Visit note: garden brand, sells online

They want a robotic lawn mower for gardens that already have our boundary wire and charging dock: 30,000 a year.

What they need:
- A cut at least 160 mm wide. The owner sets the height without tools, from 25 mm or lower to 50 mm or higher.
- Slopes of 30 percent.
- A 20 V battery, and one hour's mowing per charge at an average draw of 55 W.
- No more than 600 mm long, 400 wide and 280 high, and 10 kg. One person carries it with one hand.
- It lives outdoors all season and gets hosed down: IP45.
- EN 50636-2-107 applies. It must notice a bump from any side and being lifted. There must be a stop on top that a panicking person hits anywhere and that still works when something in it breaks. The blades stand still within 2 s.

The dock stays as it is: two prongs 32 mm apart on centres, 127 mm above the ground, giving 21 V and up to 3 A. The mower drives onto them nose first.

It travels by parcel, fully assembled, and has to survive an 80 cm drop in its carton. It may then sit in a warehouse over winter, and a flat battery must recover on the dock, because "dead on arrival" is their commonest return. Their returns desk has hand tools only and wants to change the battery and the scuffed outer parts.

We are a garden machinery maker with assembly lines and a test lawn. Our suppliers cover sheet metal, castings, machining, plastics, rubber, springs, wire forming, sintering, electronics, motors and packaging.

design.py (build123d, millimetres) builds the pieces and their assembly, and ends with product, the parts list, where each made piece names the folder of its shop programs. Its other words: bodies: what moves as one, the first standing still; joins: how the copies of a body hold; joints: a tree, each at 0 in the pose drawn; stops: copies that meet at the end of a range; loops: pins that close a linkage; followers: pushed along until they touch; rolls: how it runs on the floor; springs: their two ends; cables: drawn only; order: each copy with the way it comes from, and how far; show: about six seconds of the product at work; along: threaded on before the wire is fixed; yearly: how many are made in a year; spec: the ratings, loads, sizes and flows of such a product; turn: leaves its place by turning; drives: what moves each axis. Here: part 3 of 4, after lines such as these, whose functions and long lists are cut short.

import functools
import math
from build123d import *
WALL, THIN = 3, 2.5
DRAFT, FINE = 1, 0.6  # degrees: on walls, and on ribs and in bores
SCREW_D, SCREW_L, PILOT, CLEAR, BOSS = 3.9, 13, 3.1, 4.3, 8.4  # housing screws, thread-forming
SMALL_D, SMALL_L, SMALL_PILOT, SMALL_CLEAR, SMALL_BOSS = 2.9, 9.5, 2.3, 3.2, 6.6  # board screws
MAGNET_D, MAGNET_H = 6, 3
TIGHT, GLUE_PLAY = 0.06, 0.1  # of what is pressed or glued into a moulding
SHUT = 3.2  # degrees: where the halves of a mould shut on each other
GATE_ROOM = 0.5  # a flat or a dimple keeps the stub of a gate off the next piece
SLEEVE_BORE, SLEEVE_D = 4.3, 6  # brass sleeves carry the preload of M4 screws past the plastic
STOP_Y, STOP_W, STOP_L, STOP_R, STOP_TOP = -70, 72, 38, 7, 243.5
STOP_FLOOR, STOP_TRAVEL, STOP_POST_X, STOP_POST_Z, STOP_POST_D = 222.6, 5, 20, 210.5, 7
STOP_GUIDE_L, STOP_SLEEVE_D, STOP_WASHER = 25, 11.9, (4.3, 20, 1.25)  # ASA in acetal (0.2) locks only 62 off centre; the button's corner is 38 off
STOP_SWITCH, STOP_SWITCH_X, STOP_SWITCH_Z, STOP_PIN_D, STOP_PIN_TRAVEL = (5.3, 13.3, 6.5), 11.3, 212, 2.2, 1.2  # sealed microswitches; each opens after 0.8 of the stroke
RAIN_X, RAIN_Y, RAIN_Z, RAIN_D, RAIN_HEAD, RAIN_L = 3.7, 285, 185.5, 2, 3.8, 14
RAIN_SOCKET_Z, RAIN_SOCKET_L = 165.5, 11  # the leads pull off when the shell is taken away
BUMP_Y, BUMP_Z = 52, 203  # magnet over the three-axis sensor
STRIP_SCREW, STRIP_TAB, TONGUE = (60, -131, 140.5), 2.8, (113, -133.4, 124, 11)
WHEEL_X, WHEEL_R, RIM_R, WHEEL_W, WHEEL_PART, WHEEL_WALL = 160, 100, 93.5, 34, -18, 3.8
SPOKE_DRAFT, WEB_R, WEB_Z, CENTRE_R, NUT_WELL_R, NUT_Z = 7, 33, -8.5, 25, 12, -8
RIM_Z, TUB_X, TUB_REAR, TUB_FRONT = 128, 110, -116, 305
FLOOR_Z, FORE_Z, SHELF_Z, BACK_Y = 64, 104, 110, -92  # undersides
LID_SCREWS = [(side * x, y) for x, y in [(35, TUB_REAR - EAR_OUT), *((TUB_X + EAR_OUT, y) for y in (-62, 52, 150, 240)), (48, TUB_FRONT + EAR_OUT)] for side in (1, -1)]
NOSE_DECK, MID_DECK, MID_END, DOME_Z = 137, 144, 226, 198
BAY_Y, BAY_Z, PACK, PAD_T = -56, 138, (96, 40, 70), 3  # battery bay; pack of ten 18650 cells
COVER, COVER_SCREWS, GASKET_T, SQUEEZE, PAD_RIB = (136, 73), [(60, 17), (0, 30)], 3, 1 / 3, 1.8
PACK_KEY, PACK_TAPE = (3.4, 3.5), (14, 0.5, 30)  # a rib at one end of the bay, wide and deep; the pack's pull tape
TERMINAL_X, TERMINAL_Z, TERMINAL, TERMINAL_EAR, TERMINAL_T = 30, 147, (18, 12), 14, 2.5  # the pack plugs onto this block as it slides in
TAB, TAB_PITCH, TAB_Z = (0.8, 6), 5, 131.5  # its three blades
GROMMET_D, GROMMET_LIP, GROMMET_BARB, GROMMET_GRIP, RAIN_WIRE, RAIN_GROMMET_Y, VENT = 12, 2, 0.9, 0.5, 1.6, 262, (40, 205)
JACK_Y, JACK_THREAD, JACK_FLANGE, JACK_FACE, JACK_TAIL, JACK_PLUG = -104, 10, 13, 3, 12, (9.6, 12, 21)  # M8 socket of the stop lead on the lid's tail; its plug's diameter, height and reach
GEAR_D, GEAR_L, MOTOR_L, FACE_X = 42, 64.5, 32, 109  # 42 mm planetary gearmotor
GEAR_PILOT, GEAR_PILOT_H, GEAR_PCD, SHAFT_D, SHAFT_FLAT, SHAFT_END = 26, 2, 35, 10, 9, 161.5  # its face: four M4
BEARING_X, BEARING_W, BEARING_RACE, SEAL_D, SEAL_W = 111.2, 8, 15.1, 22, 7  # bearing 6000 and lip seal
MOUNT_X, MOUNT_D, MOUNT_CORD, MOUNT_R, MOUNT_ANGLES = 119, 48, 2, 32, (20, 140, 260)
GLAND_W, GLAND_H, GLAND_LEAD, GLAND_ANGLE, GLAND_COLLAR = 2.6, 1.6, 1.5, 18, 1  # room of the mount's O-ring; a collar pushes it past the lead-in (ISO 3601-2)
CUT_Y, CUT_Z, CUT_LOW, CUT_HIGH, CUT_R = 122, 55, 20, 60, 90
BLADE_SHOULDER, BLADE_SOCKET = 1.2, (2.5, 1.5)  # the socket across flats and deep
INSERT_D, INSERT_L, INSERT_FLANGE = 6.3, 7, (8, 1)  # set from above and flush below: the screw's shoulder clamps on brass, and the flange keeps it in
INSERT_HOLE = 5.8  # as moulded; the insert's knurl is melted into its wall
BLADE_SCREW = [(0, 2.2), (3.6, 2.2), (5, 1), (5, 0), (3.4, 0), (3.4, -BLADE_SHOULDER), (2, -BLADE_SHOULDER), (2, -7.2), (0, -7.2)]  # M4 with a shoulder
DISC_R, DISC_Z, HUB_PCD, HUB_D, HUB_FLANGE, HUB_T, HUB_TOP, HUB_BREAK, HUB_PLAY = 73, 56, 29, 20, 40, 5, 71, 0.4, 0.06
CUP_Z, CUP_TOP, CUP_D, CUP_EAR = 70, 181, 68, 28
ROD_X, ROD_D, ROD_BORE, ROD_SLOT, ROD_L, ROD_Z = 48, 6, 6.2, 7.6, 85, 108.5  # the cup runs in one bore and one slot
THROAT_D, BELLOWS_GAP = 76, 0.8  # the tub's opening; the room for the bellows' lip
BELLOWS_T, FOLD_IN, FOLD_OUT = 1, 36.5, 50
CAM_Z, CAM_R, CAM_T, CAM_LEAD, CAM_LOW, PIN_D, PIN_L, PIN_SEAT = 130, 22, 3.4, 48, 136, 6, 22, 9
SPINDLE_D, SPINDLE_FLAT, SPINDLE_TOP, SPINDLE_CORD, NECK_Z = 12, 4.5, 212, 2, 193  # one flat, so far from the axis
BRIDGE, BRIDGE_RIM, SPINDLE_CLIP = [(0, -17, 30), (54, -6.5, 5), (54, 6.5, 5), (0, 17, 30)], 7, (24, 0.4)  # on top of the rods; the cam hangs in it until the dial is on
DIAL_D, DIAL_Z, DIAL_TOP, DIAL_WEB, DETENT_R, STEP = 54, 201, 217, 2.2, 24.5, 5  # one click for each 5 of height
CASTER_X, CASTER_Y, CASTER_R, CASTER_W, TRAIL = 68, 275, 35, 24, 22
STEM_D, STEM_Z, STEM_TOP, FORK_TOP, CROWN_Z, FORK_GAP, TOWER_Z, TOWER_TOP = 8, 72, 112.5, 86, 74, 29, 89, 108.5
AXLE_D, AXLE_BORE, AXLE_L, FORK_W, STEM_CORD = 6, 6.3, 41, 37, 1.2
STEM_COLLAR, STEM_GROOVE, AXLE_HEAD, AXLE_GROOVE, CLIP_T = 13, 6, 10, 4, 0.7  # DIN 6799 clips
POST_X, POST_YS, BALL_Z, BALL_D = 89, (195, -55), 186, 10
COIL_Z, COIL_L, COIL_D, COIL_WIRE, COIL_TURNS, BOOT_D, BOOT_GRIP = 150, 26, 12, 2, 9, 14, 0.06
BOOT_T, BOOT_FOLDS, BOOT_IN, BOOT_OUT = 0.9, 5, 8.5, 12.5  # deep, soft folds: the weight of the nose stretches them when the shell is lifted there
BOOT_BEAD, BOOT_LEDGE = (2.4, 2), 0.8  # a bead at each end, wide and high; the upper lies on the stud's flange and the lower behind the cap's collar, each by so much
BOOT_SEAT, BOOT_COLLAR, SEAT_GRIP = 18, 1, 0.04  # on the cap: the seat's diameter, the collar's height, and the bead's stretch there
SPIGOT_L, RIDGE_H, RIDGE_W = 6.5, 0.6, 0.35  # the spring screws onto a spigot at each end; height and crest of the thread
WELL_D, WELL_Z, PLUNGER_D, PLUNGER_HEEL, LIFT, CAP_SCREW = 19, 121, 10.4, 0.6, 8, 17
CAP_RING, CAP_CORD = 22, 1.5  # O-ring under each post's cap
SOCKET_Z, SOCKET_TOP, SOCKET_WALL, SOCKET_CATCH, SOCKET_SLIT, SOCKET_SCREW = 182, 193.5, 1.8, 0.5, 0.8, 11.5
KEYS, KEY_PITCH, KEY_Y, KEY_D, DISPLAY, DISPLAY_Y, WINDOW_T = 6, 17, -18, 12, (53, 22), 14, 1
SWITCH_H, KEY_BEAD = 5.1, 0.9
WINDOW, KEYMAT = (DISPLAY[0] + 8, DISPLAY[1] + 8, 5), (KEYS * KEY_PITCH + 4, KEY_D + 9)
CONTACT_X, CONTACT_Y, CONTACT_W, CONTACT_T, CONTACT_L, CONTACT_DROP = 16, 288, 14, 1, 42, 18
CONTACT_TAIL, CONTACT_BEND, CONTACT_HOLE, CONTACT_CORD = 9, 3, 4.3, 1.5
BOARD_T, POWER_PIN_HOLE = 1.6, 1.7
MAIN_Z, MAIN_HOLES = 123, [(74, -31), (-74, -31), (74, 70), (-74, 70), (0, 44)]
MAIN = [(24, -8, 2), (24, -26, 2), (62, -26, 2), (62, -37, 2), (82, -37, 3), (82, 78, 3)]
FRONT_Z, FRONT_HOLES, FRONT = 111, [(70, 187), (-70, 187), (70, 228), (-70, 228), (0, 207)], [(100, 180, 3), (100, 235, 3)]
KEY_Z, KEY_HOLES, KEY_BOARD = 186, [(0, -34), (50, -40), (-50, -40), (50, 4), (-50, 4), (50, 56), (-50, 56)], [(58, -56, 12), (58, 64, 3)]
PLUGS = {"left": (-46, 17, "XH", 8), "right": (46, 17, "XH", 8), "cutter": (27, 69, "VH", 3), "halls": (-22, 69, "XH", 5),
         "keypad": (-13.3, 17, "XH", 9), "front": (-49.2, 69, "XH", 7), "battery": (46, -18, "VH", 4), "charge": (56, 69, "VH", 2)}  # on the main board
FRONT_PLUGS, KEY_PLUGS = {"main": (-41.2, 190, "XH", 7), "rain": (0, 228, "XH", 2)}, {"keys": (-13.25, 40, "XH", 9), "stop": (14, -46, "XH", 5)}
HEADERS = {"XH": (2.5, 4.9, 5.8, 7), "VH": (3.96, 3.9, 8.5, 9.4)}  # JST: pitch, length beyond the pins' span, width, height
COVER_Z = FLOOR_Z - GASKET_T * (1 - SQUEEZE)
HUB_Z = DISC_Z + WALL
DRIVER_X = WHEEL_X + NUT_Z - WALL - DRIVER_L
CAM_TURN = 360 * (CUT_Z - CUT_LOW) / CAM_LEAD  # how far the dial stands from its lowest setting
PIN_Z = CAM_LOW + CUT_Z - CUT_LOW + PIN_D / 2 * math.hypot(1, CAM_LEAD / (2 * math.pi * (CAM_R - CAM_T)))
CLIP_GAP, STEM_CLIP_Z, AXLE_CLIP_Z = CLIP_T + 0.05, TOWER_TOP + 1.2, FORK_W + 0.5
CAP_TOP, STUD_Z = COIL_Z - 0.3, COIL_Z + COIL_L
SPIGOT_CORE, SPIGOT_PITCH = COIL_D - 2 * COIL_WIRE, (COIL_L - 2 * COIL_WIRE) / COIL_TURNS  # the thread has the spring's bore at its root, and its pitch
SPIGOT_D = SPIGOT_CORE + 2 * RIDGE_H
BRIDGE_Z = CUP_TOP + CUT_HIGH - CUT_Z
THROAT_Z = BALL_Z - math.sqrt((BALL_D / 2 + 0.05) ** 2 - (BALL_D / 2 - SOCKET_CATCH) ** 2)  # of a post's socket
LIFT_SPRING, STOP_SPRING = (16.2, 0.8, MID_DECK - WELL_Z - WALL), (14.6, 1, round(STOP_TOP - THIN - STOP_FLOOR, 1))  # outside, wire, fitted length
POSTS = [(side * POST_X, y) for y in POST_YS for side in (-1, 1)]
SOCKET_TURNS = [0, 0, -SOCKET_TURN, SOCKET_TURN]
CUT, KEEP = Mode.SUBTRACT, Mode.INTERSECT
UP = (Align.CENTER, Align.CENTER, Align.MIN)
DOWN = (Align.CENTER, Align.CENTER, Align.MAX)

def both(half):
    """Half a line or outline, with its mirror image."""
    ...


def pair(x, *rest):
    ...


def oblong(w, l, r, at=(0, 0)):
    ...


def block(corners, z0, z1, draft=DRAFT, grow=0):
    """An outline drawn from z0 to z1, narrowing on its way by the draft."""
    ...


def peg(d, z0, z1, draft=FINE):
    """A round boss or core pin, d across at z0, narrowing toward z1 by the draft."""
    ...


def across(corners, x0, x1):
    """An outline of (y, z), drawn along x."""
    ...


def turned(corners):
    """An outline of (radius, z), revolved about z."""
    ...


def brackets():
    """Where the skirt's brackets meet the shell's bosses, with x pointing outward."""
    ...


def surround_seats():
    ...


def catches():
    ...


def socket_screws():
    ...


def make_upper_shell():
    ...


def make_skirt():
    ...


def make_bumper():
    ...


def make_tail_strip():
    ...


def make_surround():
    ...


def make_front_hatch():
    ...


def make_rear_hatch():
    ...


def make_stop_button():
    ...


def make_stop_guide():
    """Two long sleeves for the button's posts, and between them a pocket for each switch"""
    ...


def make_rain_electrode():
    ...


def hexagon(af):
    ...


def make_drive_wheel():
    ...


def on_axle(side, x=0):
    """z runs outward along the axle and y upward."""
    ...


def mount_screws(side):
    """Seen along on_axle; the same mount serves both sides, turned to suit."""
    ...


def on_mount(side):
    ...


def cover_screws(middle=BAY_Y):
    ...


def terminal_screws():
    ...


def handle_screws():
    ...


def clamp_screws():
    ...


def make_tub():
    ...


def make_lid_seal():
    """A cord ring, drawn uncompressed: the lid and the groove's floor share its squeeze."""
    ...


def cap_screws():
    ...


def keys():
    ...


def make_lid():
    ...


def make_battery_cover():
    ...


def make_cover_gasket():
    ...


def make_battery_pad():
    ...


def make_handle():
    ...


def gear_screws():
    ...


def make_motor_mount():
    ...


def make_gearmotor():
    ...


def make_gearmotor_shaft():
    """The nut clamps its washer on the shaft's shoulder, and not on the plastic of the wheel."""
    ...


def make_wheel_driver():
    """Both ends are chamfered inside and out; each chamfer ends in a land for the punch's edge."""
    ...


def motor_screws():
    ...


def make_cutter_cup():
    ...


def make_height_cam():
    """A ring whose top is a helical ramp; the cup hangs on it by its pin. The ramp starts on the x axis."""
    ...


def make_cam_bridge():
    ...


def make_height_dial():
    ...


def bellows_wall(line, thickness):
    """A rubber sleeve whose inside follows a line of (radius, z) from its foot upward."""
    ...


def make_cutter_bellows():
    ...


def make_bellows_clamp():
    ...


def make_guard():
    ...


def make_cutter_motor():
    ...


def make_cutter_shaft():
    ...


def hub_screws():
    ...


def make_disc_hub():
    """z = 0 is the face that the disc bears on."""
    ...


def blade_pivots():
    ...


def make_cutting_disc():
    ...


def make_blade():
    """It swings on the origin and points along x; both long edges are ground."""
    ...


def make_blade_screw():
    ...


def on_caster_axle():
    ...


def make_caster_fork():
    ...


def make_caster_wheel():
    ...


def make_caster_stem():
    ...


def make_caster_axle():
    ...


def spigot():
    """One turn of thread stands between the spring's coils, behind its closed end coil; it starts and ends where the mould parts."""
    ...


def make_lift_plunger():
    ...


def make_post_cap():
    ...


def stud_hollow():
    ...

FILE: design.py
def make_ball_stud():
    with BuildPart() as stud:
        add(Location((0, 0, STUD_Z), (180, 0, 0)) * spigot())
        add(turned([(0, STUD_Z), (BOOT_D / 2, STUD_Z), (BOOT_D / 2 - 0.1, STUD_Z + THIN), (3.2, STUD_Z + THIN + 0.2, 0.6), (3.2, BALL_Z), (0, BALL_Z)]))
        with Locations((0, 0, BALL_Z)):
            Sphere(BALL_D / 2)
        add([stud_hollow(), peg(BALL_D, BALL_Z + BALL_D / 2 - GATE_ROOM, BALL_Z + BALL_D, 0)], mode=CUT)  # cored, and with a flat for the gate
    return stud.part


def socket_bore():
    return peg(BALL_D + 0.1, BALL_Z, SOCKET_TOP + 1, -FINE)


def socket_slits():
    return [Rot(0, 0, angle) * block(oblong(2 * BALL_D, SOCKET_SLIT, 0.3), SOCKET_TOP - THIN - 1, SOCKET_Z - 1, -SHUT) for angle in (45, 135)]


def make_post_socket():
    r, flange = BALL_D / 2, SOCKET_TOP - THIN
    with BuildPart() as socket:
        add(block(oblong(2 * SOCKET_SCREW + 8, BALL_D + 6, 7), flange, SOCKET_TOP))
        add(peg(BALL_D + 2 * SOCKET_WALL + 0.2, flange + 0.5, SOCKET_Z))
        add([socket_bore(), turned([(0, SOCKET_Z - 1), (r + 1.2, SOCKET_Z - 1), (r - SOCKET_CATCH, THROAT_Z), (0, THROAT_Z)])], mode=CUT)
        add(Pos(0, 0, BALL_Z) * Solid.make_sphere(r + 0.05, angle2=0), mode=CUT)
        add(socket_slits(), mode=CUT)
        with Locations(*pair(SOCKET_SCREW, 0)):
            add(peg(SMALL_CLEAR, SOCKET_TOP + 1, flange - 1), mode=CUT)
    return socket.part


def make_post_boot():
    seat, cuff = BOOT_SEAT / 2 * (1 - SEAT_GRIP), BOOT_D / 2 * (1 - BOOT_GRIP)  # drawn unstretched
    foot, low, high, top = MID_DECK + THIN + 0.1, COIL_Z, STUD_Z - 1, STUD_Z + THIN + 0.1
    skirt, pitch = BOOT_SEAT / 2 + BOOT_LEDGE, (high - low) / BOOT_FOLDS
    folds = [(r, low + pitch * (k + at)) for k in range(BOOT_FOLDS) for r, at in ((BOOT_OUT, 0.44), (BOOT_OUT, 0.56), (BOOT_IN, 1))]
    with BuildPart() as boot:
        add(bellows_wall([(skirt, foot), (skirt, low), *folds[:-1], (cuff, high), (cuff, top)], BOOT_T))
        for r, z in ((seat, foot), (BOOT_D / 2 - 0.1 - BOOT_LEDGE, top)):
            add(Pos(0, 0, z) * ring(2 * r, 2 * (r + BOOT_BEAD[0]), BOOT_BEAD[1]))
    return boot.part


def coil(outer, wire, length):
    with BuildPart() as spring:
        Cylinder(outer / 2, length, align=UP)
        Cylinder(outer / 2 - wire, length, align=UP, mode=CUT)
    return spring.part


def make_bending_spring():
    return coil(COIL_D, COIL_WIRE, COIL_L)


def make_lift_spring():
    return coil(*LIFT_SPRING)


def make_stop_spring():
    return coil(*STOP_SPRING)


# ---- Keypad, contacts and boards
def make_keymat():
    foot, ceiling = KEY_Z + BOARD_T, DOME_Z - WALL
    frame = oblong(*KEYMAT, 3, (0, KEY_Y))
    with BuildPart() as mat:
        add(block(frame, foot, ceiling))
        with Locations(*keys()):
            add(peg(KEY_D, ceiling - 0.5, DOME_Z + 2.5, 3))
        fillet(mat.edges().group_by(Axis.Z)[-1], 1)
        add(block(frame, ceiling - 0.1, ceiling + KEY_BEAD, 10, -0.4) - block(frame, ceiling + KEY_BEAD + 0.1, ceiling - 0.2, 10, -1.4))
        add(block(frame, foot - 1, ceiling - 1, DRAFT, -2), mode=CUT)
        with Locations(*keys()):
            add(peg(KEY_D - 3, ceiling - 2, DOME_Z + 0.5, 3), mode=CUT)
            add(peg(4, DOME_Z + 1, foot + SWITCH_H + 0.2, 2))
    return mat.part


def make_display_window():
    with BuildPart() as window:
        with BuildSketch():
            RectangleRounded(*WINDOW)
        extrude(amount=WINDOW_T)
    return window.part


def make_charging_contact():
    """A strip with its hole on the origin; its front end is bent down to meet the dock's prong."""
    t, r = CONTACT_T, CONTACT_BEND
    with BuildPart() as contact:
        add(across([(-CONTACT_TAIL, 0), (CONTACT_L, 0, r), (CONTACT_L, -CONTACT_DROP), (CONTACT_L + t, -CONTACT_DROP), (CONTACT_L + t, t, r + t), (-CONTACT_TAIL, t)], -CONTACT_W / 2, CONTACT_W / 2))
        Cylinder(CONTACT_HOLE / 2, 4, mode=CUT)
    return contact.part


def board(corners, holes):
    with BuildPart() as laminate:
        add(block(both(corners), 0, BOARD_T, 0))
        with Locations(*holes):
            Cylinder(SMALL_CLEAR / 2, BOARD_T, align=UP, mode=CUT)
    return laminate.part


def make_main_board():
    with BuildPart() as laminate:
        add(board(MAIN, MAIN_HOLES))
        for x, y, series, ways in PLUGS.values():
            if series == "VH":
                with Locations((x, y)), GridLocations(HEADERS[series][0], 0, ways, 1):
                    Cylinder(POWER_PIN_HOLE / 2, BOARD_T, align=UP, mode=CUT)
    return laminate.part


def make_front_board():
    return board(FRONT, FRONT_HOLES)


def make_keypad_board():
    return board(KEY_BOARD, KEY_HOLES)


# ---- Bought parts
def pan_screw(d, length, head, high, point):
    with BuildPart() as screw:
        add(turned([(0, -length), (d / 2 - point[0], -length), (d / 2, point[1] - length), (d / 2, 0), (head / 2, 0), (head / 2, high, high * 0.45), (0, high)]))
        with Locations((0, 0, high)):
            for w, l in ((d * 0.9, d / 5), (d / 5, d * 0.9)):
                Box(w, l, high * 1.1, mode=CUT)
    return screw.part


def tapping_screw(d, length):
    return pan_screw(d, length, d * 1.9, d * 0.83, (d * 0.4, d * 0.8))


def socket_screw(d, length, head, high, key, dome):
    with BuildPart() as screw:
        add(turned([(0, -length), (d / 2 - 0.45, -length), (d / 2, 0.45 - length), (d / 2, 0), (head / 2, 0), (head / 2, high, dome), (0, high)]))
        add(block(hexagon(key), high + 1, high * 0.45, 0), mode=CUT)
    return screw.part


def ring(bore, outside, high):
    return coil(outside, (outside - bore) / 2, high)


def dowel(d, length, lead):
    with BuildPart() as pin:
        Cylinder(d / 2, length, align=UP)
        chamfer(pin.edges().filter_by(GeomType.CIRCLE), lead)
    return pin.part


def make_insert():
    """Countersunk for the run-out of the screw's thread."""
    r, (flange, t) = (INSERT_HOLE + TIGHT) / 2, INSERT_FLANGE  # without the knurl's teeth, which lie in the plastic
    return turned([(2, 0.7), (2.3, 0), (r, 0), (r, INSERT_L), (flange / 2, INSERT_L), (flange / 2, INSERT_L + t), (2, INSERT_L + t)])


def make_vent():
    with BuildPart() as membrane:
        Cylinder(6, 0.3, align=UP)
    return membrane.part


def hexagon_nut(d, af, high, deep):
    with BuildPart() as nut:
        add(block(hexagon(af), 0, high, 0))
        add(turned([(0, 0), (af * 0.6, 0), (af * 0.6, high - af * 0.08), (af * 0.47, high), (0, high)]), mode=KEEP)
        Cylinder(d / 2, deep, align=UP, mode=CUT)
    return nut.part


def make_locknut():
    with BuildPart() as nut:
        add(hexagon_nut(4, 7, 3.2, 3.2))
        add(turned([(2, 3.2), (3.3, 3.2), (3.3, 5, 0.5), (2, 5)]))
    return nut.part


def e_clip(groove, outside):
    with BuildPart() as clip:
        with BuildSketch():
            Circle(outside / 2)
            Circle(groove / 2, mode=CUT)
            Rectangle(outside, groove * 0.85, align=(Align.MIN, Align.CENTER), mode=CUT)
        extrude(amount=CLIP_T)
    return clip.part


def o_ring(bore, cord):
    with BuildPart() as seal:
        Torus((bore + cord) / 2, cord / 2)
    return seal.part


def make_shaft_seal():
    r, h, w = SHAFT_D / 2, (SEAL_D - SHAFT_D) / 2, SEAL_W
    case = [(0.93, 0), (1, 0.1), (1, 0.9), (0.93, 1), (0.76, 1), (0.72, 0.95), (0.72, 0.28)]
    lip = [(0.3, 0.28), (0.25, 0.42), (0.3, 0.56), (0.36, 0.8), (0.3, 0.95), (0.23, 0.95), (0, 0.72), (0.205, 0.28), (0.22, 0)]
    return turned([*((r + a * h, b * w) for a, b in case), *((r + a * w, b * w) for a, b in lip)])


def make_flanged_bush():
    r = STEM_D / 2
    return turned([(r, 1), (7.5, 1), (7.5, 0), (r + 1, 0), (r + 1, -8.2), (r + 0.55, -9), (r, -9)])


def make_grommet():
    """Pushed in from above until its barb springs out; its groove takes the wall from z = 0 upward."""
    r = GROMMET_D / 2
    top, nose = WALL + GROMMET_LIP, -GROMMET_LIP / 2
    with BuildPart() as grommet:
        add(turned([(0, nose), (r - 0.2, nose), (r + GROMMET_BARB, -0.2), (r + GROMMET_BARB, 0), (r + GROMMET_GRIP, 0), (r + GROMMET_GRIP, WALL), (r + GROMMET_LIP, WALL), (r + GROMMET_LIP, top, 1.2), (0, top)]))
        with Locations(*pair(RAIN_WIRE, 0)):
            Cylinder(RAIN_WIRE / 2, 4 * top, mode=CUT)
    return grommet.part


def make_spindle_clip():
    """Its six teeth are drawn a little closer than the spindle that they bite."""
    outside, t = SPINDLE_CLIP
    with BuildPart() as clip:
        add(ring(SPINDLE_D + 0.2, outside, t))
        with PolarLocations(SPINDLE_D / 2, 6):
            Box(6, 1.2, t, align=UP, mode=CUT)
    return clip.part


def make_stop_switch():
    with BuildPart() as case:
        add(block(oblong(*STOP_SWITCH[:2], 0.5), 0, STOP_SWITCH[2], 0))
        Cylinder(STOP_PIN_D / 2 + 0.03, WALL, align=UP, mode=CUT)
    return case.part


def make_stop_jack():
    """M8 panel socket; the rubber ring under its flange seals it."""
    r = JACK_THREAD / 2
    with BuildPart() as jack:
        add(turned([(0, -JACK_TAIL), (r, -JACK_TAIL), (r, 0), (JACK_FLANGE / 2, 0), (JACK_FLANGE / 2, JACK_FACE, 0.4), (4, JACK_FACE), (4, JACK_FACE - 7), (2.7, JACK_FACE - 7), (2.7, JACK_FACE - 0.5), (0, JACK_FACE - 0.5)]))
    return jack.part


def make_stop_plug():
    """Angled M8 plug, moulded onto the leads of both switches; its sleeve screws into the socket."""
    d, high, reach = JACK_PLUG
    with BuildPart() as plug:
        add(turned([(2.75, -5.5), (4, -5.5), (4, 0), (d / 2, 0), (d / 2, high + d / 2, 2), (0, high + d / 2), (0, 0), (2.75, 0)]))
        add(Plane((0, 0, high), z_dir=(1, 0, 0)) * peg(d - 2, 0, reach, 2))
    return plug.part


def make_battery_pack():
    """Two rows of five upright cells in a sleeve, with the protection board on top."""
    cell = PACK[1] / 2
    pitch = (PACK[0] - cell) / 4
    with BuildPart() as pack:
        with BuildSketch():
            with GridLocations(pitch, cell - 0.4, 5, 2):
                Circle(cell / 2)
            Rectangle(4 * pitch, PACK[1] - 6)
        extrude(amount=PACK[2] - 5)
        add(block(oblong(*PACK[:2], cell / 2 - 1), PACK[2] - 5, PACK[2], 0))
        with Locations((TERMINAL_X, 0, PACK[2])), GridLocations(TAB_PITCH, 0, 3, 1):
            Box(TAB[0], TAB[1] + 1, 4.9, align=DOWN, mode=CUT)  # sprung sockets: plus, thermistor and minus
        with Locations((PACK[0] / 2, 0, PACK[2])):
            Box(2 * PACK_KEY[1] + 1, PACK_KEY[0] + 0.8, 5, align=DOWN, mode=CUT)  # keyway
        wide, t, tail = PACK_TAPE
        side, under = PACK[1] / 2, 0.8 - PAD_T
        add(across([(side - t, PACK[2] - 4), (side - t, under), (side - tail, under), (side - tail, under - t), (side, under - t), (side, PACK[2] - 4)], -wide / 2, wide / 2))
    return pack.part


def make_battery_terminal():
    with BuildPart() as terminal:
        add(block(oblong(*TERMINAL, 1), BAY_Z + 0.5, TERMINAL_Z + 5, 0))
        add(block(oblong(2 * TERMINAL_EAR + 8, TERMINAL[1] - 2, 3), TERMINAL_Z, TERMINAL_Z + TERMINAL_T, 0))
        with Locations((0, 0, TAB_Z)), GridLocations(TAB_PITCH, 0, 3, 1):
            Box(*TAB, BAY_Z + 1 - TAB_Z, align=UP)
        with Locations(*pair(TERMINAL_EAR, 0, TERMINAL_Z)):
            Cylinder(SMALL_CLEAR / 2, TERMINAL_T, align=UP, mode=CUT)
    return terminal.part


def make_rain_socket():
    """Slit, and drawn closer than the pin that it grips."""
    with BuildPart() as socket:
        add(ring(RAIN_D - 0.2, 3.2, RAIN_SOCKET_L))
        with Locations((0, 0, RAIN_SOCKET_L)):
            Box(0.4, 4, 7, align=DOWN, mode=CUT)
    return socket.part


def make_detent_body():
    return turned([(0, -7), (2.2, -7), (2.5, -6.5), (2.5, 0), (1.45, 0), (1.55, -0.3), (1.55, -5.5), (0, -5.5)])


def make_detent_ball():
    with BuildPart() as ball:
        Sphere(1.5)
    return ball.part


def make_ring_terminal():
    with BuildPart() as tag:
        with BuildSketch():
            Circle(4)
            Rectangle(4, 8, align=(Align.CENTER, Align.MAX))
            Circle(2.15, mode=CUT)
        extrude(amount=-0.8)
        add(Plane((0, -7, -2.2), z_dir=(0, -1, 0)) * peg(4, 0, 7, 0))
    return tag.part


def header_size(series, ways):
    pitch, ends, width, high = HEADERS[series]
    return pitch * (ways - 1) + ends, width, high


def header(series, ways):
    length, width, high = header_size(series, ways)
    with BuildPart() as socket:
        Box(length, width, high, align=UP)
        with Locations((0, 0, 2)):
            Box(length - 1.6, width - 1.6, high, align=UP, mode=CUT)
            with Locations((0, width / 2)):
                Box(1.5, 2, high, align=UP, mode=CUT)  # key
    return socket.part


def plug(series, ways):
    length, width, high = header_size(series, ways)
    with BuildPart() as housing:
        with Locations((0, 0, 2)):
            Box(length - 1.58, width - 1.58, high + 0.8, align=UP)
            with Locations((0, width / 2 - 0.6)):
                Box(1.2, 1.2, high - 1, align=UP)
        with Locations((0, 0, high + 1.8)):
            Box(length, width - 1.2, 1, align=UP)
    return housing.part


# ---- Where the copies go
SIDES = (-1, 1)
FLIP = Rot(X=180)
ON_CUTTER = Pos(0, CUT_Y)
ON_DIAL = ON_CUTTER * Rot(Z=90 - CAM_TURN)
CASTERS = [(side * CASTER_X, CASTER_Y) for side in SIDES]
PACK_Z = (COVER_Z + PAD_RIB + BAY_Z - PACK[2]) / 2
GUARD_Z = CUP_Z - BELLOWS_GAP - THIN
WASHER_T, WHEEL_WASHER_T, WAVE_T, SEALING_T, TAG_T, JACK_NUT = 1.6, 1.6, 0.5, 1, 0.8, (12, 2.5)
STOP_SEAT = STOP_POST_Z - STOP_WASHER[2]
POWER_LEADS = {2: "Charge", 3: "Power", 4: "Battery"}
SOCKETS = {name: Pos(x, y, MAIN_Z + BOARD_T) for name, (x, y, *_) in PLUGS.items()}
SOCKETS |= {name: Pos(x, y, FRONT_Z + BOARD_T) for name, (x, y, *_) in FRONT_PLUGS.items()}
SOCKETS |= {name: Pos(x, y, KEY_Z) * FLIP for name, (x, y, *_) in KEY_PLUGS.items()}
WAYS = {name: (series, ways) for name, (_, _, series, ways) in {**PLUGS, **FRONT_PLUGS, **KEY_PLUGS}.items()}


def sockets(series, ways):
    return [place for name, place in SOCKETS.items() if WAYS[name] == (series, ways)]


def connector(kind, series, ways):
    """The name of a socket or plug."""
    return f"{kind} {ways}-way" if series == "XH" else f"{POWER_LEADS[ways]} {kind.lower()}"


if __name__ == "__main__":
    screw, small_screw = tapping_screw(SCREW_D, SCREW_L), tapping_screw(SMALL_D, SMALL_L)
    m4_8, m4_10, m4_12 = (socket_screw(4, length, 7.6, 2.2, 2.5, 1.8) for length in (8, 10, 12))
    m4_20, sealing_washer = socket_screw(4, 20, 7, 4, 3, 0.4), ring(4, 7, SEALING_T)
    magnet, pad, bush = dowel(MAGNET_D, MAGNET_H, 0.15), make_battery_pad(), make_flanged_bush()
    mount, gearmotor, gearmotor_shaft, driver, wheel = make_motor_mount(), make_gearmotor(), make_gearmotor_shaft(), make_wheel_driver(), make_drive_wheel()
    fork, stem, caster_wheel, caster_axle = make_caster_fork(), make_caster_stem(), make_caster_wheel(), make_caster_axle()
    blade, blade_screw, contact, electrode = make_blade(), make_blade_screw(), make_charging_contact(), make_rain_electrode()
    plunger, cap, stud, socket, boot = make_lift_plunger(), make_post_cap(), make_ball_stud(), make_post_socket(), make_post_boot()
    assembly = Compound(children=[
        Location() * make_tub(),  # Tub-1
        Location() * make_lid(),  # Lid-1
        Location() * make_lid_seal(),  # Lid seal-1
        *[Pos(x, y, RIM_Z + WALL) * screw for x, y in LID_SCREWS],  # Lid screw
        Location() * make_handle(),  # Handle-1
        *[Pos(x, y, SHELF_Z - WALL) * FLIP * screw for x, y in handle_screws()],  # Handle screw
        Pos(0, BAY_Y, PACK_Z) * make_battery_pack(),  # Battery pack-1
        *[Pos(0, BAY_Y, z) * pad for z in (BAY_Z - PAD_T, COVER_Z + PAD_RIB)],  # Battery pad
        Pos(0, BAY_Y, (FLOOR_Z + COVER_Z - GASKET_T) / 2) * make_cover_gasket(),  # Cover gasket-1
        Location() * make_battery_cover(),  # Battery cover-1
        *[Pos(x, y, COVER_Z - WALL) * FLIP * screw for x, y in cover_screws()],  # Cover screw
        Pos(TERMINAL_X, BAY_Y) * make_battery_terminal(),  # Battery terminal-1
        *[Pos(x, y, TERMINAL_Z + TERMINAL_T) * small_screw for x, y in terminal_screws()],  # Terminal screw
        Pos(0, RAIN_GROMMET_Y, NOSE_DECK - WALL) * make_grommet(),  # Grommet-1
        Pos(*VENT, MID_DECK) * make_vent(),  # Vent membrane-1
        Pos(0, JACK_Y, MID_DECK) * make_stop_jack(),  # Stop jack-1
        Pos(0, JACK_Y, MID_DECK - WALL) * FLIP * hexagon_nut(JACK_THREAD, *JACK_NUT, JACK_NUT[1]),  # Stop jack nut-1
        Pos(0, JACK_Y, MID_DECK + JACK_FACE) * make_stop_plug(),  # Stop plug-1
        *[on_mount(side) * mount for side in SIDES],  # Motor mount
        *[on_mount(side) * gearmotor for side in SIDES],  # Gearmotor
        *[on_axle(side) * gearmotor_shaft for side in SIDES],  # Gearmotor shaft
        *[on_mount(side) * Pos(x, y, MOUNT_X + WALL) * sealing_washer for side in SIDES for x, y in gear_screws()],  # Gearmotor seal
        *[on_mount(side) * Pos(x, y, MOUNT_X + WALL + SEALING_T) * m4_20 for side in SIDES for x, y in gear_screws()],  # Gearmotor screw
        *[on_axle(side, BEARING_X) * ring(BEARING_RACE + 0.2, GEAR_PILOT, BEARING_W) for side in SIDES],  # Wheel bearing outer ring
        *[on_axle(side, BEARING_X) * ring(SHAFT_D, BEARING_RACE, BEARING_W) for side in SIDES],  # Wheel bearing inner ring
        *[on_axle(side, MOUNT_X + WALL) * make_shaft_seal() for side in SIDES],  # Shaft seal
        *[on_axle(side, MOUNT_X - GLAND_COLLAR - GLAND_W / 2) * o_ring(MOUNT_D, MOUNT_CORD) for side in SIDES],  # Mount O-ring
        *[on_axle(side, MOUNT_X + WALL) * Pos(x, y) * screw for side in SIDES for x, y in mount_screws(side)],  # Mount screw
        *[on_axle(side, DRIVER_X) * driver for side in SIDES],  # Wheel driver
        *[on_axle(side, WHEEL_X) * wheel for side in SIDES],  # Drive wheel
        *[on_axle(side, WHEEL_X + NUT_Z) * ring(8.4, 16, WHEEL_WASHER_T) for side in SIDES],  # Wheel washer
        *[on_axle(side, WHEEL_X + NUT_Z + WHEEL_WASHER_T) * Rot(Z=30) * hexagon_nut(8, 13, 12, 9.5) for side in SIDES],  # Wheel nut
        *[Pos(x, y, z) * way * bush for x, y in CASTERS for z, way in ((TOWER_Z, FLIP), (TOWER_TOP, Rot()))],  # Caster bush
        *[Pos(x, y, (TOWER_Z + TOWER_TOP) / 2) * o_ring(STEM_D, STEM_CORD) for x, y in CASTERS],  # Stem O-ring
        *[Pos(x, y) * stem for x, y in CASTERS],  # Caster stem
        *[Pos(x, y, STEM_CLIP_Z) * e_clip(STEM_GROOVE, 12) for x, y in CASTERS],  # Stem clip
        *[Pos(x, y) * fork for x, y in CASTERS],  # Caster fork
        *[Pos(x, y) * on_caster_axle() * caster_wheel for x, y in CASTERS],  # Caster wheel
        *[Pos(x - FORK_W / 2, y) * on_caster_axle() * caster_axle for x, y in CASTERS],  # Caster axle
        *[Pos(x - FORK_W / 2 + AXLE_CLIP_Z, y) * on_caster_axle() * e_clip(AXLE_GROOVE, 9) for x, y in CASTERS],  # Axle clip
        *[Pos(side * ROD_X, CUT_Y, ROD_Z) * dowel(ROD_D, ROD_L, 0.6) for side in SIDES],  # Guide rod
        ON_CUTTER * make_cutter_cup(),  # Cutter cup-1
        Pos(0, CUT_Y + CAM_R - CAM_T - 0.6, PIN_Z) * Rot(X=-90) * dowel(PIN_D, PIN_L, 0.5),  # Follower pin-1
        ON_CUTTER * Pos(0, 0, CUP_Z + WALL - 0.375 * MOUNT_CORD) * o_ring(MOUNT_D, MOUNT_CORD),  # Motor O-ring-1
        ON_CUTTER * make_cutter_motor(),  # Cutter motor-1
        ON_CUTTER * make_cutter_shaft(),  # Cutter shaft-1
        ON_CUTTER * make_cutter_bellows(),  # Cutter bellows-1
        ON_CUTTER * make_bellows_clamp(),  # Bellows clamp-1
        *[Pos(x, y, FORE_Z - BELLOWS_T - WALL) * FLIP * screw for x, y in clamp_screws()],  # Clamp screw
        ON_CUTTER * make_guard(),  # Guard-1
        *[ON_CUTTER * Pos(x, y, GUARD_Z) * ring(SLEEVE_BORE, SLEEVE_D, CUP_Z + WALL - GUARD_Z) for x, y in motor_screws()],  # Motor sleeve
        *[ON_CUTTER * Pos(x, y, GUARD_Z) * FLIP * m4_12 for x, y in motor_screws()],  # Motor screw
        ON_CUTTER * Pos(0, 0, HUB_Z) * make_disc_hub(),  # Disc hub-1
        ON_CUTTER * Pos(0, 0, HUB_Z - WASHER_T) * ring(4.3, 12, WASHER_T),  # Hub washer-1
        ON_CUTTER * Pos(0, 0, HUB_Z - WASHER_T) * FLIP * m4_10,  # Hub screw-1
        ON_CUTTER * make_cutting_disc(),  # Cutting disc-1
        *[ON_CUTTER * Pos(x, y, DISC_Z) * FLIP * m4_8 for x, y in hub_screws()],  # Disc screw
        *[ON_CUTTER * Pos(*at, DISC_Z) * make_insert() for at, _ in blade_pivots()],  # Blade insert
        *[ON_CUTTER * Location((*at, CUT_Z), angle) * blade for at, angle in blade_pivots()],  # Blade
        *[ON_CUTTER * Pos(*at, DISC_Z - BLADE_SHOULDER) * FLIP * blade_screw for at, _ in blade_pivots()],  # Blade screw
        ON_DIAL * make_height_cam(),  # Height cam-1
        ON_CUTTER * make_cam_bridge(),  # Cam bridge-1
        ON_DIAL * Pos(0, 0, BRIDGE_Z + WALL + 0.3) * make_spindle_clip(),  # Spindle clip-1
        ON_DIAL * make_height_dial(),  # Height dial-1
        ON_DIAL * Pos(0, 0, SPINDLE_TOP + DIAL_WEB) * screw,  # Dial screw-1
        ON_CUTTER * Pos(0, 0, DIAL_Z + 0.6) * o_ring(SPINDLE_D, SPINDLE_CORD),  # Spindle O-ring-1
        Pos(0, CUT_Y - DETENT_R, DIAL_Z - 0.1) * make_detent_body(),  # Detent-1
        Pos(0, CUT_Y - DETENT_R, DIAL_Z - 0.6) * make_detent_ball(),  # Detent ball-1
        Pos(0, 0, MAIN_Z) * make_main_board(),  # Main board-1
        Pos(0, 0, FRONT_Z) * make_front_board(),  # Front board-1
        Pos(0, 0, KEY_Z) * make_keypad_board(),  # Keypad board-1
        *[Pos(x, y, MAIN_Z + BOARD_T) * small_screw for x, y in MAIN_HOLES],  # Main board screw
        *[Pos(x, y, FRONT_Z + BOARD_T) * small_screw for x, y in FRONT_HOLES],  # Front board screw
        *[Pos(x, y, KEY_Z) * FLIP * small_screw for x, y in KEY_HOLES],  # Keypad board screw
        *[place * header("XH", 9) for place in sockets("XH", 9)],  # Socket 9-way
        *[place * header("XH", 8) for place in sockets("XH", 8)],  # Socket 8-way
        *[place * header("XH", 7) for place in sockets("XH", 7)],  # Socket 7-way
        *[place * header("XH", 5) for place in sockets("XH", 5)],  # Socket 5-way
        *[place * header("XH", 2) for place in sockets("XH", 2)],  # Socket 2-way
        *[place * header("VH", 4) for place in sockets("VH", 4)],  # Battery socket
        *[place * header("VH", 3) for place in sockets("VH", 3)],  # Power socket
        *[place * header("VH", 2) for place in sockets("VH", 2)],  # Charge socket
        *[place * plug("XH", 9) for place in sockets("XH", 9)],  # Plug 9-way
        *[place * plug("XH", 8) for place in sockets("XH", 8)],  # Plug 8-way
        *[place * plug("XH", 7) for place in sockets("XH", 7)],  # Plug 7-way
        *[place * plug("XH", 5) for place in sockets("XH", 5)],  # Plug 5-way
        *[place * plug("XH", 2) for place in sockets("XH", 2)],  # Plug 2-way
        *[place * plug("VH", 4) for place in sockets("VH", 4)],  # Battery plug
        *[place * plug("VH", 3) for place in sockets("VH", 3)],  # Power plug
        *[place * plug("VH", 2) for place in sockets("VH", 2)],  # Charge plug
        Location() * make_keymat(),  # Keymat-1
        Pos(0, DISPLAY_Y, DOME_Z - WINDOW_T) * make_display_window(),  # Display window-1
        *[Pos(side * CONTACT_X, CONTACT_Y, NOSE_DECK) * contact for side in SIDES],  # Charging contact
        *[Pos(side * CONTACT_X, CONTACT_Y, NOSE_DECK - 0.4 * CONTACT_CORD) * o_ring(SLEEVE_D, CONTACT_CORD) for side in SIDES],  # Contact O-ring
        *[Pos(side * CONTACT_X, CONTACT_Y, NOSE_DECK - WALL) * ring(SLEEVE_BORE, SLEEVE_D, WALL) for side in SIDES],  # Contact sleeve
        *[Pos(side * CONTACT_X, CONTACT_Y, NOSE_DECK + CONTACT_T) * sealing_washer for side in SIDES],  # Contact seal
        *[Pos(side * CONTACT_X, CONTACT_Y, NOSE_DECK + CONTACT_T + SEALING_T) * m4_12 for side in SIDES],  # Contact screw
        *[Pos(side * CONTACT_X, CONTACT_Y, NOSE_DECK - WALL) * make_ring_terminal() for side in SIDES],  # Ring terminal
        *[Pos(side * CONTACT_X, CONTACT_Y, NOSE_DECK - WALL - TAG_T - WAVE_T) * ring(4.3, 9, WAVE_T) for side in SIDES],  # Contact washer
        *[Pos(side * CONTACT_X, CONTACT_Y, NOSE_DECK - WALL - TAG_T - WAVE_T) * FLIP * make_locknut() for side in SIDES],  # Contact nut
        *[Pos(x, y) * plunger for x, y in POSTS],  # Lift plunger
        *[Pos(x, y, WELL_Z) * magnet for x, y in POSTS[:2]],  # Lift magnet
        *[Pos(x, y, WELL_Z + WALL) * make_lift_spring() for x, y in POSTS],  # Lift spring
        *[Pos(x, y, MID_DECK - 0.38 * CAP_CORD) * o_ring(CAP_RING, CAP_CORD) for x, y in POSTS],  # Cap O-ring
        *[Pos(x, y) * cap for x, y in POSTS],  # Post cap

        *[Pos(x, y, MID_DECK + THIN) * small_screw for x, y in cap_screws()],  # Cap screw
        *[Pos(x, y, COIL_Z) * make_bending_spring() for x, y in POSTS],  # Bending spring
        *[Pos(x, y) * stud for x, y in POSTS],  # Ball stud
        *[Pos(x, y) * boot for x, y in POSTS],  # Post boot
        *[Location(post, turn) * socket for post, turn in zip(POSTS, SOCKET_TURNS)],  # Post socket
        *[Pos(x, y, SOCKET_TOP - THIN) * FLIP * small_screw for x, y in socket_screws()],  # Socket screw
        Location() * make_upper_shell(),  # Upper shell-1
        Location() * make_skirt(),  # Skirt-1
        *[place * Pos(0, 0, -THIN) * FLIP * screw for place in brackets()],  # Skirt screw
        Location() * make_bumper(),  # Bumper-1
        Location() * make_tail_strip(),  # Tail strip-1
        *[Pos(x, y, z - STRIP_TAB) * FLIP * screw for x, y, z in pair(*STRIP_SCREW)],  # Strip screw
        Location() * make_surround(),  # Surround-1
        *[Pos(x, y, z - THIN) * FLIP * screw for x, y, z in surround_seats()],  # Surround screw
        *[Pos(side * RAIN_X, RAIN_Y, RAIN_Z) * electrode for side in SIDES],  # Rain electrode
        *[Pos(side * RAIN_X, RAIN_Y, RAIN_SOCKET_Z) * make_rain_socket() for side in SIDES],  # Rain socket
        Pos(0, BUMP_Y, BUMP_Z) * magnet,  # Bump magnet-1
        Location() * make_front_hatch(),  # Front hatch-1
        Location() * make_rear_hatch(),  # Rear hatch-1
        *[Pos(x, y, z - MAGNET_H) * magnet for x, y, z in catches()],  # Catch magnet
        *[Pos(x, y, z) * magnet for x, y, z in catches()],  # Hatch magnet
        Pos(0, STOP_Y) * make_stop_button(),  # Stop button-1
        Pos(0, STOP_Y) * make_stop_guide(),  # Stop guide-1
        Pos(0, STOP_Y, STOP_POST_Z) * FLIP * screw,  # Guide screw-1
        *[Pos(side * STOP_SWITCH_X, STOP_Y, STOP_SWITCH_Z) * make_stop_switch() for side in SIDES],  # Stop switch
        *[Pos(side * STOP_SWITCH_X, STOP_Y, STOP_POST_Z) * dowel(STOP_PIN_D, STOP_SWITCH_Z - STOP_POST_Z + WALL - 0.5, 0.3) for side in SIDES],  # Stop switch pin
        *[Pos(side * STOP_POST_X, STOP_Y, STOP_FLOOR) * make_stop_spring() for side in SIDES],  # Stop spring
        *[Pos(side * STOP_POST_X, STOP_Y, STOP_SEAT) * ring(*STOP_WASHER) for side in SIDES],  # Stop washer
        *[Pos(side * STOP_POST_X, STOP_Y, STOP_SEAT) * FLIP * screw for side in SIDES],  # Stop screw
    ])


# ---- The product
GREY, DARK, BLACK, RED = "#4a4a4a plastic", "#262626 plastic", "#1a1a1a plastic", "#e8112d plastic"
X, Y, Z = [1, 0, 0], [0, 1, 0], [0, 0, 1]
BACK, BELOW = [0, -1, 0], [0, 0, -1]
BUMP_ANGLE, SEATED = 20, {"lift 1": 0, "lift 3": 0}
GEARMOTOR = "brushless planetary gear motor 42 mm, 24 V 19 W, 139:1, 31 rpm, 3.5 N m, with Hall sensors; ordered with the short motor and a long shaft ending in M8"
CUTTER_MOTOR = "brushless motor 57 mm, 18 V 65 W, 3000 rpm, with Hall sensors; ordered with a closed face, a shaft seal and a stepped, tapped shaft"
STOP_SWITCHES = "sealed microswitch 13 x 5.3 x 6.5, IP67, normally open, gold contacts, 0.75 N, with a moulded two-core lead"
STOP_JACK = "M8 panel socket, A-coded, 4 poles, front mount, IP67, 30 V, 3 A, with a lead"
BRASS = {"material": "brass", "finish": "nickel"}
STAINLESS = {"material": "stainless steel 304", "finish": "stainless steel"}
LEFT_RIGHT = list(zip((1, 2), SIDES, ("left", "right")))


def n(name, *numbers):
    return [f"{name}-{k}" for k in numbers]


def upto(name, last, first=1):
    return n(name, *range(first, last + 1))


def made(material, finish, *names, **more):
    return {name: {"folder": name.lower().replace(" ", "_"), "material": material, "finish": finish, **more} for name in names}


def bought(what, *names, **more):
    return {name: {"bought": what, **more} for name in names}


def tapped(d, pitch, z0, z1, places=((0, 0),), male=False):
    return [{"male": male, "d": d, "pitch": pitch, "from": [x, y, z0], "to": [x, y, z1]} for x, y in places]


def put(copies, way, travel, **more):
    return {"put": [copies] if isinstance(copies, str) else copies, "from": way, "travel": travel, **more}


def group(name, first, *steps):
    return {"group": name, "steps": [{"put": [first]}, *steps]}


def joint(name, kind, on, moves, at, axis, **more):
    return {"name": name, "type": kind, "on": on, "moves": moves, "at": list(at), "axis": axis, **more}


def numbered(kind, *names):
    """The sockets or plugs of these leads."""
    return [f"{connector(kind, *WAYS[name])}-{[other for other in WAYS if WAYS[other] == WAYS[name]].index(name) + 1}" for name in names]


def at_plug(name, way, aside=0):
    """Where a lead leaves (1) or enters (-1) its plug."""
    top = SOCKETS[name] * Pos(aside, 0, header_size(*WAYS[name])[2] + 2.8)
    return ["frame", list(top.position), list(top.z_axis.direction * way)]


def cable(d, finish, *through):
    return {"d": d, "finish": finish, "through": [list(point) if isinstance(point[0], str) else ["frame", *point] for point in through]}


def drive_steps(k, side):
    outside, inside = [side, 0, 0], [-side, 0, 0]
    return [
        group(f"drive {k}", f"Motor mount-{k}",
              put([f"Wheel bearing outer ring-{k}", f"Wheel bearing inner ring-{k}"], inside, 20),
              put(f"Mount O-ring-{k}", inside, 20),
              put([f"Gearmotor-{k}", f"Gearmotor shaft-{k}"], inside, 60),  # a tube through the seal's empty seat backs the bearing's inner ring
              *(put(upto(name, 4 * k, 4 * k - 3), outside, 45) for name in ("Gearmotor seal", "Gearmotor screw")),
              put(f"Shaft seal-{k}", outside, 45)),
        put(f"@drive {k}", outside, 125),
        put(upto("Mount screw", 3 * k, 3 * k - 2), outside, 45),
        group(f"caster {k}", f"Caster fork-{k}",
              put(f"Caster stem-{k}", Z, 20),
              put(f"Caster wheel-{k}", BELOW, 50),
              put(f"Caster axle-{k}", [-1, 0, 0], 45),
              put(f"Axle clip-{k}", BACK, 45)),
        put(f"@caster {k}", BELOW, 60),
        put(f"Stem clip-{k}", [-1, 0, 0], 14, path=[[-14, 0, 0], [0, 0, 40]]),
    ]


def wheel_steps(k, side):
    return [put(f"{name}-{k}", [side, 0, 0], 45) for name in ("Wheel driver", "Drive wheel", "Wheel washer", "Wheel nut")]


def board_steps(board, holes, way, *leads):
    return [group(board, f"{board}-1", put(numbered("Socket", *leads), way, 10)), put(f"@{board}", way, 80), put(upto(f"{board} screw", len(holes)), way, 80), put(numbered("Plug", *leads), way, 80)]


def stop_lead(side):
    """From a switch down behind the dome, and round a loop that lets the shell float and be raised to unplug it."""
    x, y, z = side * STOP_SWITCH_X, JACK_Y + 1.2 * side, MID_DECK + JACK_FACE + JACK_PLUG[1]
    return cable(2.2, "grey rubber", ("shell", [x, STOP_Y - STOP_SWITCH[1] / 2, STOP_SWITCH_Z + 2.5], BACK), ("shell", [x, -88, 212], [0, -0.85, -0.5]), ([side * 6, y + 2, 189], [0.1, -0.2, -1]),
                 ([24, y, z + 15], X), ([58, y, z + 15], X), ([66, y, z + 7.5], BELOW), ([58, y, z], [-1, 0, 0]), ([JACK_PLUG[2], y, z], [-1, 0, 0]))


product = {
    "name": "Robotic lawn mower",
    "yearly": 30000,
    "pieces": {
        **made("ASA", GREY, "Upper shell", "Rear hatch"),
        **made("ASA", DARK, "Skirt", "Surround", "Front hatch", "Tail strip", "Height dial"),
        **made("ASA", RED, "Stop button"),
        **made("PP-GF30", BLACK, "Tub", "Lid", "Handle", "Battery cover", "Guard", "Cam bridge", "Bellows clamp"),
        **made("PP-GF30", DARK, "Drive wheel", "Caster wheel"),
        **made("PA6-GF30", BLACK, "Motor mount", "Cutter cup", "Cutting disc", "Caster fork"),
        **made("PA6-GF30", BLACK, "Lift plunger", threads=tapped(SPIGOT_D, SPIGOT_PITCH, COIL_Z, COIL_Z + SPIGOT_L, male=True)),
        **made("acetal (POM)", BLACK, "Height cam", "Post cap", "Post socket", "Stop guide"),
        **made("acetal (POM)", BLACK, "Ball stud", threads=tapped(SPIGOT_D, SPIGOT_PITCH, STUD_Z, STUD_Z - SPIGOT_L, male=True)),
        **made("rubber EPDM", "black rubber", "Bumper", "Cutter bellows", "Post boot"),
        **made("silicone", "grey rubber", "Lid seal", "Keymat"),
        **made("foam", "black rubber", "Battery pad", "Cover gasket"),
        **made("PP", "clear", "Display window"),
        **made("sintered steel", "zinc steel", "Wheel driver"),
        **made("aluminium 6061-T6", "aluminium", "Disc hub", threads=tapped(4, 0.7, 0, HUB_T, hub_screws())),
        **made("stainless steel 420", "stainless steel", "Blade"),
        **made("stainless steel 304", "stainless steel", "Rain electrode", "Caster stem", "Caster axle", "Lift spring", "Stop spring"),
        **made("stainless steel 304", "stainless steel", "Bending spring", threads=tapped(SPIGOT_D, SPIGOT_PITCH, 0, COIL_L)),
        **made("stainless steel 304", "stainless steel", "Blade screw", threads=tapped(4, 0.7, -BLADE_SHOULDER, BLADE_SCREW[-1][1], male=True)),
        **made("phosphor bronze", "nickel", "Charging contact"),
        **made("FR4", "green", "Main board", "Front board", "Keypad board"),
        **bought("TAPPING 3.9x13", "Lid screw", "Handle screw", "Cover screw", "Mount screw", "Dial screw", "Skirt screw", "Strip screw", "Surround screw", "Stop screw", "Guide screw", "Clamp screw"),
        **bought("TAPPING 2.9x9.5", "Main board screw", "Front board screw", "Keypad board screw", "Cap screw", "Terminal screw", "Socket screw"),
        # Every M4 screw, the blades' too, is fitted with a dry locking patch
        **bought("ISO4762 M4x20", "Gearmotor screw", **STAINLESS),
        **bought("ISO7380 M4x12", "Motor screw", "Contact screw", **STAINLESS),
        **bought("ISO7380 M4x10", "Hub screw", **STAINLESS),
        **bought("ISO7380 M4x8", "Disc screw", **STAINLESS),
        **bought("ISO10511 M4", "Contact nut"),
        **bought("bonded seal M4, 7 x 1, stainless ring with a nitrile lip", "Gearmotor seal", "Contact seal", **STAINLESS, grams=0.15),
        **bought("ORING 6x1.5", "Contact O-ring"),
        **bought("ORING 22x1.5", "Cap O-ring"),
        **bought("DIN137 M4", "Contact washer"),
        **bought("round spacer M4 x 3, bore 4.3, outside 6, nickel-plated brass", "Contact sleeve", **BRASS, grams=0.35),
        **bought("compression limiter M4 x 6.3, bore 4.3, outside 6, nickel-plated brass", "Motor sleeve", **BRASS, grams=0.7),
        **bought("thick washer DIN 7349 M4, 12 x 1.6, zinc steel", "Hub washer", material="steel", finish="zinc steel", grams=1.2),
        **bought("ISO7089 M8", "Wheel washer", finish="blackened steel"),
        **bought("mudguard washer 4.3 x 20 x 1.25, stainless", "Stop washer", **STAINLESS, grams=2.9),
        **bought("low cap nut DIN 917 M8, black zinc, with a locking patch", "Wheel nut", material="steel", finish="blackened steel", grams=10, threads=tapped(8, 1.25, 0, 9.5)),
        **bought("flanged heat-set insert M4 x 8, knurl 6.3, flange 8, brass", "Blade insert", material="brass", finish="brass", grams=1.4, threads=tapped(4, 0.7, 0.7, INSERT_L + INSERT_FLANGE[1])),
        **bought("ISO2338 6x85", "Guide rod"),
        **bought("grooved pin ISO 8744, 6 x 22", "Follower pin", material="steel", finish="steel", grams=4.8),
        **bought("DIN6799 6", "Stem clip", **STAINLESS),
        **bought("DIN6799 4", "Axle clip", **STAINLESS),
        **bought("BEARING 6000", "Wheel bearing outer ring", "Wheel bearing inner ring"),
        **bought("ORING 48x2", "Mount O-ring", "Motor O-ring"),
        **bought("ORING 12x2", "Spindle O-ring"),
        **bought("ORING 8x1.2", "Stem O-ring"),
        **bought("MAGNET 6x3", "Lift magnet", "Bump magnet", "Catch magnet", "Hatch magnet"),
        **bought(STOP_SWITCHES, "Stop switch", material="PBT-GF30", finish=BLACK, grams=0.7),
        **bought(STOP_SWITCHES, "Stop switch pin", material="acetal (POM)", finish="white plastic", grams=0.02),
        **bought(STOP_JACK, "Stop jack", **BRASS, grams=6, threads=tapped(JACK_THREAD, 0.75, 0, -JACK_TAIL, male=True) + tapped(8, 1, JACK_FACE, JACK_FACE - 7)),
        **bought(STOP_JACK, "Stop jack nut", **BRASS, grams=1, threads=tapped(JACK_THREAD, 0.75, 0, JACK_NUT[1])),
        **bought("overmoulded M8 plug, A-coded, 4 poles, angled, IP67, 30 V, 3 A, on the leads of the stop switches", "Stop plug", material="PVC", finish=BLACK, grams=5, threads=tapped(8, 1, 0, -5.5, male=True)),
        **bought("rotary shaft seal 10 x 22 x 7, type A, nbr", "Shaft seal", material="rubber", finish="black rubber", grams=4.6),
        **bought("flanged plain bush 8 x 10 x 10, flange 15, plastic", "Caster bush", material="acetal (POM)", finish="grey plastic", grams=0.55),
        **bought("push-in sealing grommet for a 12 mm hole, 3 mm panel, two wires of 1.6, EPDM", "Grommet", material="rubber", finish="black rubber", grams=1, flexible=True),
        **bought("vent membrane 12, on a weldable PP carrier", "Vent membrane", material="PP", finish="white plastic", grams=0.05),
        **bought("push-on star washer for a 12 mm shaft, 24 x 0.4, spring steel", "Spindle clip", material="spring steel", finish="blackened steel", grams=1, flexible=True),
        **bought("sprung crimp socket for a 2 mm pin, tinned brass", "Rain socket", material="brass", finish="tin", grams=0.4, flexible=True),
        **bought("battery terminal block, three blades, 20 V 20 A", "Battery terminal", material="PA6", finish=BLACK, grams=6),
        **bought("crimp ring terminal M4, bare, 0.5-1.5 mm2", "Ring terminal", material="copper", finish="tin", grams=0.9),
        **bought("press-in ball plunger 5 x 7, stainless, 6 to 12 N", "Detent", material="stainless steel 304", finish="stainless steel", grams=0.7),
        **bought("press-in ball plunger 5 x 7, stainless, 6 to 12 N", "Detent ball", material="hardened steel", finish="hardened steel", grams=0.11),
        **bought("lithium-ion battery pack 18 V 4 Ah (20 V max), 5S2P 18650, with protection board, thermistor, blade sockets, keyway and pull tape", "Battery pack", material="PVC", finish="blue plastic", grams=490),
        **bought(GEARMOTOR, "Gearmotor", material="steel", finish="zinc steel", grams=650, threads=tapped(4, 0.7, FACE_X, FACE_X - 8, gear_screws())),
        **bought(GEARMOTOR, "Gearmotor shaft", material="steel", finish="steel", grams=40, threads=tapped(8, 1.25, WHEEL_X + NUT_Z, SHAFT_END, male=True)),
        **bought(CUTTER_MOTOR, "Cutter motor", material="steel", finish="blackened steel", grams=480, threads=tapped(4, 0.7, CUP_Z + WALL, CUP_Z + WALL + 7, motor_screws())),
        **bought(CUTTER_MOTOR, "Cutter shaft", material="steel", finish="steel", grams=18, threads=tapped(4, 0.7, HUB_Z + 0.5, HUB_Z + 11.5)),
        **{connector(kind, "XH", ways): {"bought": f"JST XH {kind.lower()}, {ways} ways, 3 A", "material": "PA6", "finish": "white plastic", "grams": ways / 10} for kind in ("Socket", "Plug") for ways in (9, 8, 7, 5, 2)},
        **{connector(kind, "VH", ways): {"bought": f"JST VH {kind.lower()}, {ways} ways, 10 A", "material": "PA6", "finish": "white plastic", "grams": round(ways / 3, 1)} for kind in ("Socket", "Plug") for ways in POWER_LEADS},
    },
    "bodies": {
        "frame": ["Tub-1"],
        **{f"{word} wheel": [f"{name}-{k}" for name in ("Drive wheel", "Wheel driver", "Wheel washer", "Wheel nut", "Gearmotor shaft", "Wheel bearing inner ring")] for k, _, word in LEFT_RIGHT},
        **{f"{word} fork": [f"{name}-{k}" for name in ("Caster fork", "Caster stem", "Stem clip", "Caster axle", "Axle clip")] for k, _, word in LEFT_RIGHT},
        **{f"{word} caster": [f"Caster wheel-{k}"] for k, _, word in LEFT_RIGHT},
        "dial": ["Height cam-1", "Spindle clip-1", "Height dial-1", "Dial screw-1"],
        "detent": ["Detent ball-1"],
        "cutter": ["Cutter cup-1", "Follower pin-1", "Motor O-ring-1", "Cutter motor-1", "Guard-1", *upto("Motor sleeve", 4), *upto("Motor screw", 4)],
        "disc": ["Cutting disc-1", "Cutter shaft-1", "Disc hub-1", "Hub washer-1", "Hub screw-1", *upto("Disc screw", 3), *upto("Blade insert", 3), *upto("Blade screw", 3)],
        **{f"blade {k}": [f"Blade-{k}"] for k in (1, 2, 3)},
        **{f"plunger {k}": [f"Lift plunger-{k}", f"Bending spring-{k}", *([f"Lift magnet-{k}"] if k < 3 else [])] for k in (1, 2, 3, 4)},
        **{f"post {k}": [f"Ball stud-{k}"] for k in (1, 2, 3, 4)},
        "shell": ["Upper shell-1", "Skirt-1", "Bumper-1", "Tail strip-1", "Surround-1", "Bump magnet-1", *upto("Skirt screw", 8), *upto("Strip screw", 2), *upto("Surround screw", 7),
                  *upto("Post socket", 4), *upto("Socket screw", 8), *upto("Rain electrode", 2), *upto("Rain socket", 2), *upto("Catch magnet", 4),
                  "Stop guide-1", "Guide screw-1", *upto("Stop switch", 2), *upto("Stop spring", 2)],
        "front hatch": ["Front hatch-1", *n("Hatch magnet", 1, 2)],
        "rear hatch": ["Rear hatch-1", *n("Hatch magnet", 3, 4)],
        "button": ["Stop button-1", *upto("Stop washer", 2), *upto("Stop screw", 2)],
        **{f"switch pin {k}": [f"Stop switch pin-{k}"] for k in (1, 2)},
    },
    "joins": [
        *([f"{name}-{k}", f"Motor mount-{k}", "press"] for name in ("Wheel bearing outer ring", "Shaft seal") for k in (1, 2)),
        *([f"Wheel bearing inner ring-{k}", f"Gearmotor shaft-{k}", "press"] for k in (1, 2)),
        *([copy, "Tub-1", "press"] for copy in upto("Caster bush", 4) + upto("Guide rod", 2)),
        *([f"Caster stem-{k}", f"Caster fork-{k}", "press"] for k in (1, 2)),
        ["Follower pin-1", "Cutter cup-1", "press"],
        *([copy, "Cutting disc-1", "press"] for copy in upto("Blade insert", 3)),  # knurled, and melted in with a hot tip
        *(["Cam bridge-1", copy, "press"] for copy in upto("Guide rod", 2)),
        ["Spindle clip-1", "Height cam-1", "clamp"],
        ["Grommet-1", "Lid-1", "snap"],
        ["Detent-1", "Lid-1", "press"],
        ["Display window-1", "Lid-1", "weld"],
        ["Vent membrane-1", "Lid-1", "weld"],
        *([socket, f"{board}-1", "solder"] for board, leads in (("Main board", PLUGS), ("Front board", FRONT_PLUGS), ("Keypad board", KEY_PLUGS)) for socket in numbered("Socket", *leads)),
        *([plug_copy, socket, "press"] for plug_copy, socket in zip(numbered("Plug", *WAYS), numbered("Socket", *WAYS))),  # held by a friction latch, and pulled out by hand
        *([f"Lift magnet-{k}", f"Lift plunger-{k}", "glue"] for k in (1, 2)),
        *([f"Post boot-{k}", f"Post cap-{k}", "snap"] for k in (1, 2, 3, 4)),
        *([f"Post socket-{k}", f"Ball stud-{k}", "snap"] for k in (1, 2, 3, 4)),
        *([copy, "Upper shell-1", "glue"] for copy in ["Bump magnet-1", *upto("Catch magnet", 4)]),
        *([f"Hatch magnet-{k}", "Front hatch-1" if k < 3 else "Rear hatch-1", "glue"] for k in (1, 2, 3, 4)),
        *([copy, "Surround-1", "glue"] for copy in upto("Rain electrode", 2)),
        *([f"Rain socket-{k}", f"Rain electrode-{k}", "clamp"] for k in (1, 2)),
        ["Bumper-1", "Skirt-1", "glue"],
        *([copy, "Battery pack-1", "glue"] for copy in upto("Battery pad", 2)),
    ],
